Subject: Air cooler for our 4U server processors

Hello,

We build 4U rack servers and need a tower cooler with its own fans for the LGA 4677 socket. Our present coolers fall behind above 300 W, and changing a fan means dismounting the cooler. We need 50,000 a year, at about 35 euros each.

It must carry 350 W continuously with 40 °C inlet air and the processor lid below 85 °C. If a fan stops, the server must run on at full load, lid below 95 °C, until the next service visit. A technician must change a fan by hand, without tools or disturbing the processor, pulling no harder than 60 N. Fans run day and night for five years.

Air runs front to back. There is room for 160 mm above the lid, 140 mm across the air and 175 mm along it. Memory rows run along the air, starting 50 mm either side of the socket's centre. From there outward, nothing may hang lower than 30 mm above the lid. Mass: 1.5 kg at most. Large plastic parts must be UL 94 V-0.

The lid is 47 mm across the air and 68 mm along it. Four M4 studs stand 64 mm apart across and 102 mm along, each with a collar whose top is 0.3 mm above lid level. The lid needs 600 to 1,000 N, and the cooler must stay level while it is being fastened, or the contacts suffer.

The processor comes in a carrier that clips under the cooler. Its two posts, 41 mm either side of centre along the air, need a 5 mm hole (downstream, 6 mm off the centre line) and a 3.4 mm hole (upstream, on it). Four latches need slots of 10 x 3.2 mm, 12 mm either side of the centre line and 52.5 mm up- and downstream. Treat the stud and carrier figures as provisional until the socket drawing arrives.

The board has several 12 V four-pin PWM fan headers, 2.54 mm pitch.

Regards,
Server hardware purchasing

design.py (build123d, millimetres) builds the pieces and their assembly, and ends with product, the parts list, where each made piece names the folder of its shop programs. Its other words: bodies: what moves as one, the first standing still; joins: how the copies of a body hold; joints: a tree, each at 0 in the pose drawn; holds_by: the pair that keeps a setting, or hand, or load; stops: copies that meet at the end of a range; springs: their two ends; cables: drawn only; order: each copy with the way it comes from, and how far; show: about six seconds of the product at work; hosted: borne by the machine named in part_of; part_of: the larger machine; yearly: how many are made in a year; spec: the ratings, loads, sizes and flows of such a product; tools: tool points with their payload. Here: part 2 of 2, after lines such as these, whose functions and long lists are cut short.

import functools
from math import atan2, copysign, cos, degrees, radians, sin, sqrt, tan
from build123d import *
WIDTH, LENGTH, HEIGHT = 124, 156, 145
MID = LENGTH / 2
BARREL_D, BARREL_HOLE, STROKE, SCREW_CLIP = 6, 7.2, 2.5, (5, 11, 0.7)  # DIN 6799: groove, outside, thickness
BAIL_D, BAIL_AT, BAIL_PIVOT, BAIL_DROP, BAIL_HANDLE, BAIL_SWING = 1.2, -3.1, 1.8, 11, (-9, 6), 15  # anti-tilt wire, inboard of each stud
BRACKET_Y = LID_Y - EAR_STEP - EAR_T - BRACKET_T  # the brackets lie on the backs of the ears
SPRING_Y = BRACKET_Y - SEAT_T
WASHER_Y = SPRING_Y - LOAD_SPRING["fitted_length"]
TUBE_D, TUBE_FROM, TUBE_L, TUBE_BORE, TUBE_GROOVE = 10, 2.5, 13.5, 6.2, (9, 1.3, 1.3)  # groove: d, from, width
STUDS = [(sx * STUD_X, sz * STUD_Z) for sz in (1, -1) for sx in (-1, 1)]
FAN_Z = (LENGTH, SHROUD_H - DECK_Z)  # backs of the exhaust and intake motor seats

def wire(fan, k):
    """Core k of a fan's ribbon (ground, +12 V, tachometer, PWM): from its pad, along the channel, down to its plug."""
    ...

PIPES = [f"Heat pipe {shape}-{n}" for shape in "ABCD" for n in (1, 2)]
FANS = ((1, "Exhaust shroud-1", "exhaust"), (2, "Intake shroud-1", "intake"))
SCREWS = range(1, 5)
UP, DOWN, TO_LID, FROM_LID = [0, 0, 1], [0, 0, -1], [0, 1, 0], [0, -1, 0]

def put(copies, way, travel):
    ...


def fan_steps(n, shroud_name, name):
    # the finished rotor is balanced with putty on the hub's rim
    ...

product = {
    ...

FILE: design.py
    "bodies": {
        "frame": [],
        **{f"{name} rotor": [f"{piece}-{n}" for piece in ("Impeller", "Shaft", "Yoke", "Ring magnet", "Preload spring", "Shaft clip", "Bearing inner ring")]
           + [f"Bearing inner ring-{n + 2}"] for n, _, name in FANS},
        **{f"screw {n}": [f"Socket screw-{n}", f"Screw washer-{n}", f"Screw clip-{n}"] for n in SCREWS},
        **{f"wire {n}": [f"Anti-tilt wire-{n}"] for n in SCREWS},
    },
    "joins": [
        *[[pipe, "Base-1", "solder"] for pipe in PIPES],  # low-melting paste, reflowed in a jig that holds the pipes' flats
        *[[pipe, fin, "press"] for pipe in PIPES for fin in ("Low fin stack-1", "Fin stack-1", "Top fin-1")],
        *[[f"Screw clip-{n}", f"Socket screw-{n}", "snap"] for n in SCREWS],
        *[join for n, shroud_name, _ in FANS for join in (
            [shroud_name, "Fin stack-1", "snap"], [shroud_name, f"Bearing tube-{n}", "overmould"], [f"Label-{n}", shroud_name, "glue"],
            *[[f"Bearing outer ring-{b}", f"Bearing tube-{n}", "press"] for b in (n, n + 2)],
            *[[f"Bearing inner ring-{b}", f"Shaft-{n}", "press"] for b in (n, n + 2)],  # slip fits, held by spring, balls and clip
            [f"Fan motor stator-{n}", f"Bearing tube-{n}", "glue"], [f"Driver board-{n}", f"Fan motor stator-{n}", "solder"],
            [f"Impeller-{n}", f"Shaft-{n}", "overmould"], [f"Yoke-{n}", f"Impeller-{n}", "glue"],
            [f"Ring magnet-{n}", f"Yoke-{n}", "glue"], [f"Shaft clip-{n}", f"Shaft-{n}", "snap"])],
    ],
    "joints": [
        *[{"name": f"{name} fan", "type": "hinge", "on": "frame", "moves": f"{name} rotor", "at": [0, 0, FAN_Z[n - 1] - TUBE_FROM], "axis": DOWN}
          for n, _, name in FANS],
        *[{"name": f"screw {n}", "type": "slide", "on": "frame", "moves": f"screw {n}", "at": [x, BRACKET_Y, MID + z], "axis": TO_LID,
           "range": [0, STROKE]}  # it turns down the socket's stud and seats on that stud's collar
          for n, (x, z) in zip(SCREWS, STUDS)],
        *[{"name": f"wire {n}", "type": "hinge", "on": "frame", "moves": f"wire {n}", "axis": UP if x > 0 else DOWN, "range": [0, BAIL_SWING],
           "at": [x + BAIL_AT * copysign(1, x), BRACKET_Y - BAIL_PIVOT, MID + z], "holds_by": [f"Anti-tilt seat-{n}", f"Anti-tilt wire-{n}"]}
          for n, (x, z) in zip(SCREWS, STUDS)],
    ],
    "stops": [{"joint": f"screw {n}", "at": 0, "between": [f"Screw clip-{n}", f"Bracket-{(n + 1) // 2}"]} for n in SCREWS],
    "springs": [{"copy": f"Load spring-{n}", "from": ["frame", [x, SPRING_Y, MID + z]],
                 "to": [f"screw {n}", [x, WASHER_Y, MID + z]]} for n, (x, z) in zip(SCREWS, STUDS)],
    "cables": [wire(fan, k) for fan in (0, 1) for k in range(4)],
    "order": [
        {"group": "heat sink", "steps": [
            {"put": ["Base-1"]}, *[put(PIPES[k:k + 2], TO_LID, 150) for k in range(0, 8, 2)],
            # soldered and skimmed first; then, with its bends in a nest, the sink takes the plates singly (about 100 N a leg),
            # the first against a comb that sets its height; each stack stands here as one move
            *[put([fin], FROM_LID, 125) for fin in ("Low fin stack-1", "Fin stack-1", "Top fin-1")]]},
        {"put": ["@heat sink"]},
        *[step for b in (1, 2) for step in (
            {"group": f"bracket {b}", "steps": [
                {"put": [f"Bracket-{b}"]},
                *[put([f"Anti-tilt seat-{n}", f"Anti-tilt wire-{n}"], [(-1) ** n, 0, 0], 30) for n in (2 * b - 1, 2 * b)],
                *[put([f"{piece}-{2 * b - 1}", f"{piece}-{2 * b}"], FROM_LID, 25) for piece in ("Load spring", "Screw washer", "Socket screw")],
                put([f"Screw clip-{2 * b - 1}", f"Screw clip-{2 * b}"], [-1, 0, 0], 12)]},
            put([f"@bracket {b}"], UP if b == 1 else DOWN, 40))],
        put([f"Bracket screw-{n}" for n in SCREWS], TO_LID, 15),
        fan_steps(*FANS[0]), put(["@exhaust module"], UP, 30),
        fan_steps(*FANS[1]), put(["@intake module"], DOWN, 30),
        put(["Fan plug-1", "Fan plug-2"], TO_LID, 30),  # crimped on the cables, they come with their modules
    ],
    "show": [*[{"move": {f"wire {n}": angle for n in SCREWS}, "seconds": 0.5} for angle in (BAIL_SWING, 0)],
             {"move": {f"screw {n}": STROKE for n in SCREWS}, "seconds": 1},
             {"move": {"exhaust fan": 2160, "intake fan": 2160}, "seconds": 4.5, "steady": True}],
    "part_of": "4U server",

    "spec": {
        "size": [WIDTH, HEIGHT, LENGTH], "grams": 1275, "volts": 12, "watts": 2.88,  # the height counts from the processor's lid
        "mates": [["Base-1", "LGA 4677 processor lid"], ["Socket screw-1", "M4"], ["Fan plug-1", "four-pin PWM fan header"]],
        # both fan modules are pulled off by hand first, which bares the screws, the anti-tilt wires and the fins' flanges
        "swap": {"pull": FROM_LID, "grip": "Fin stack-1", "tools": True, "undo": [f"Socket screw-{n}" for n in SCREWS]},
        "air": {"in": DOWN, "watts": 350, "rise": 15, "inlet": 40},
    },
}
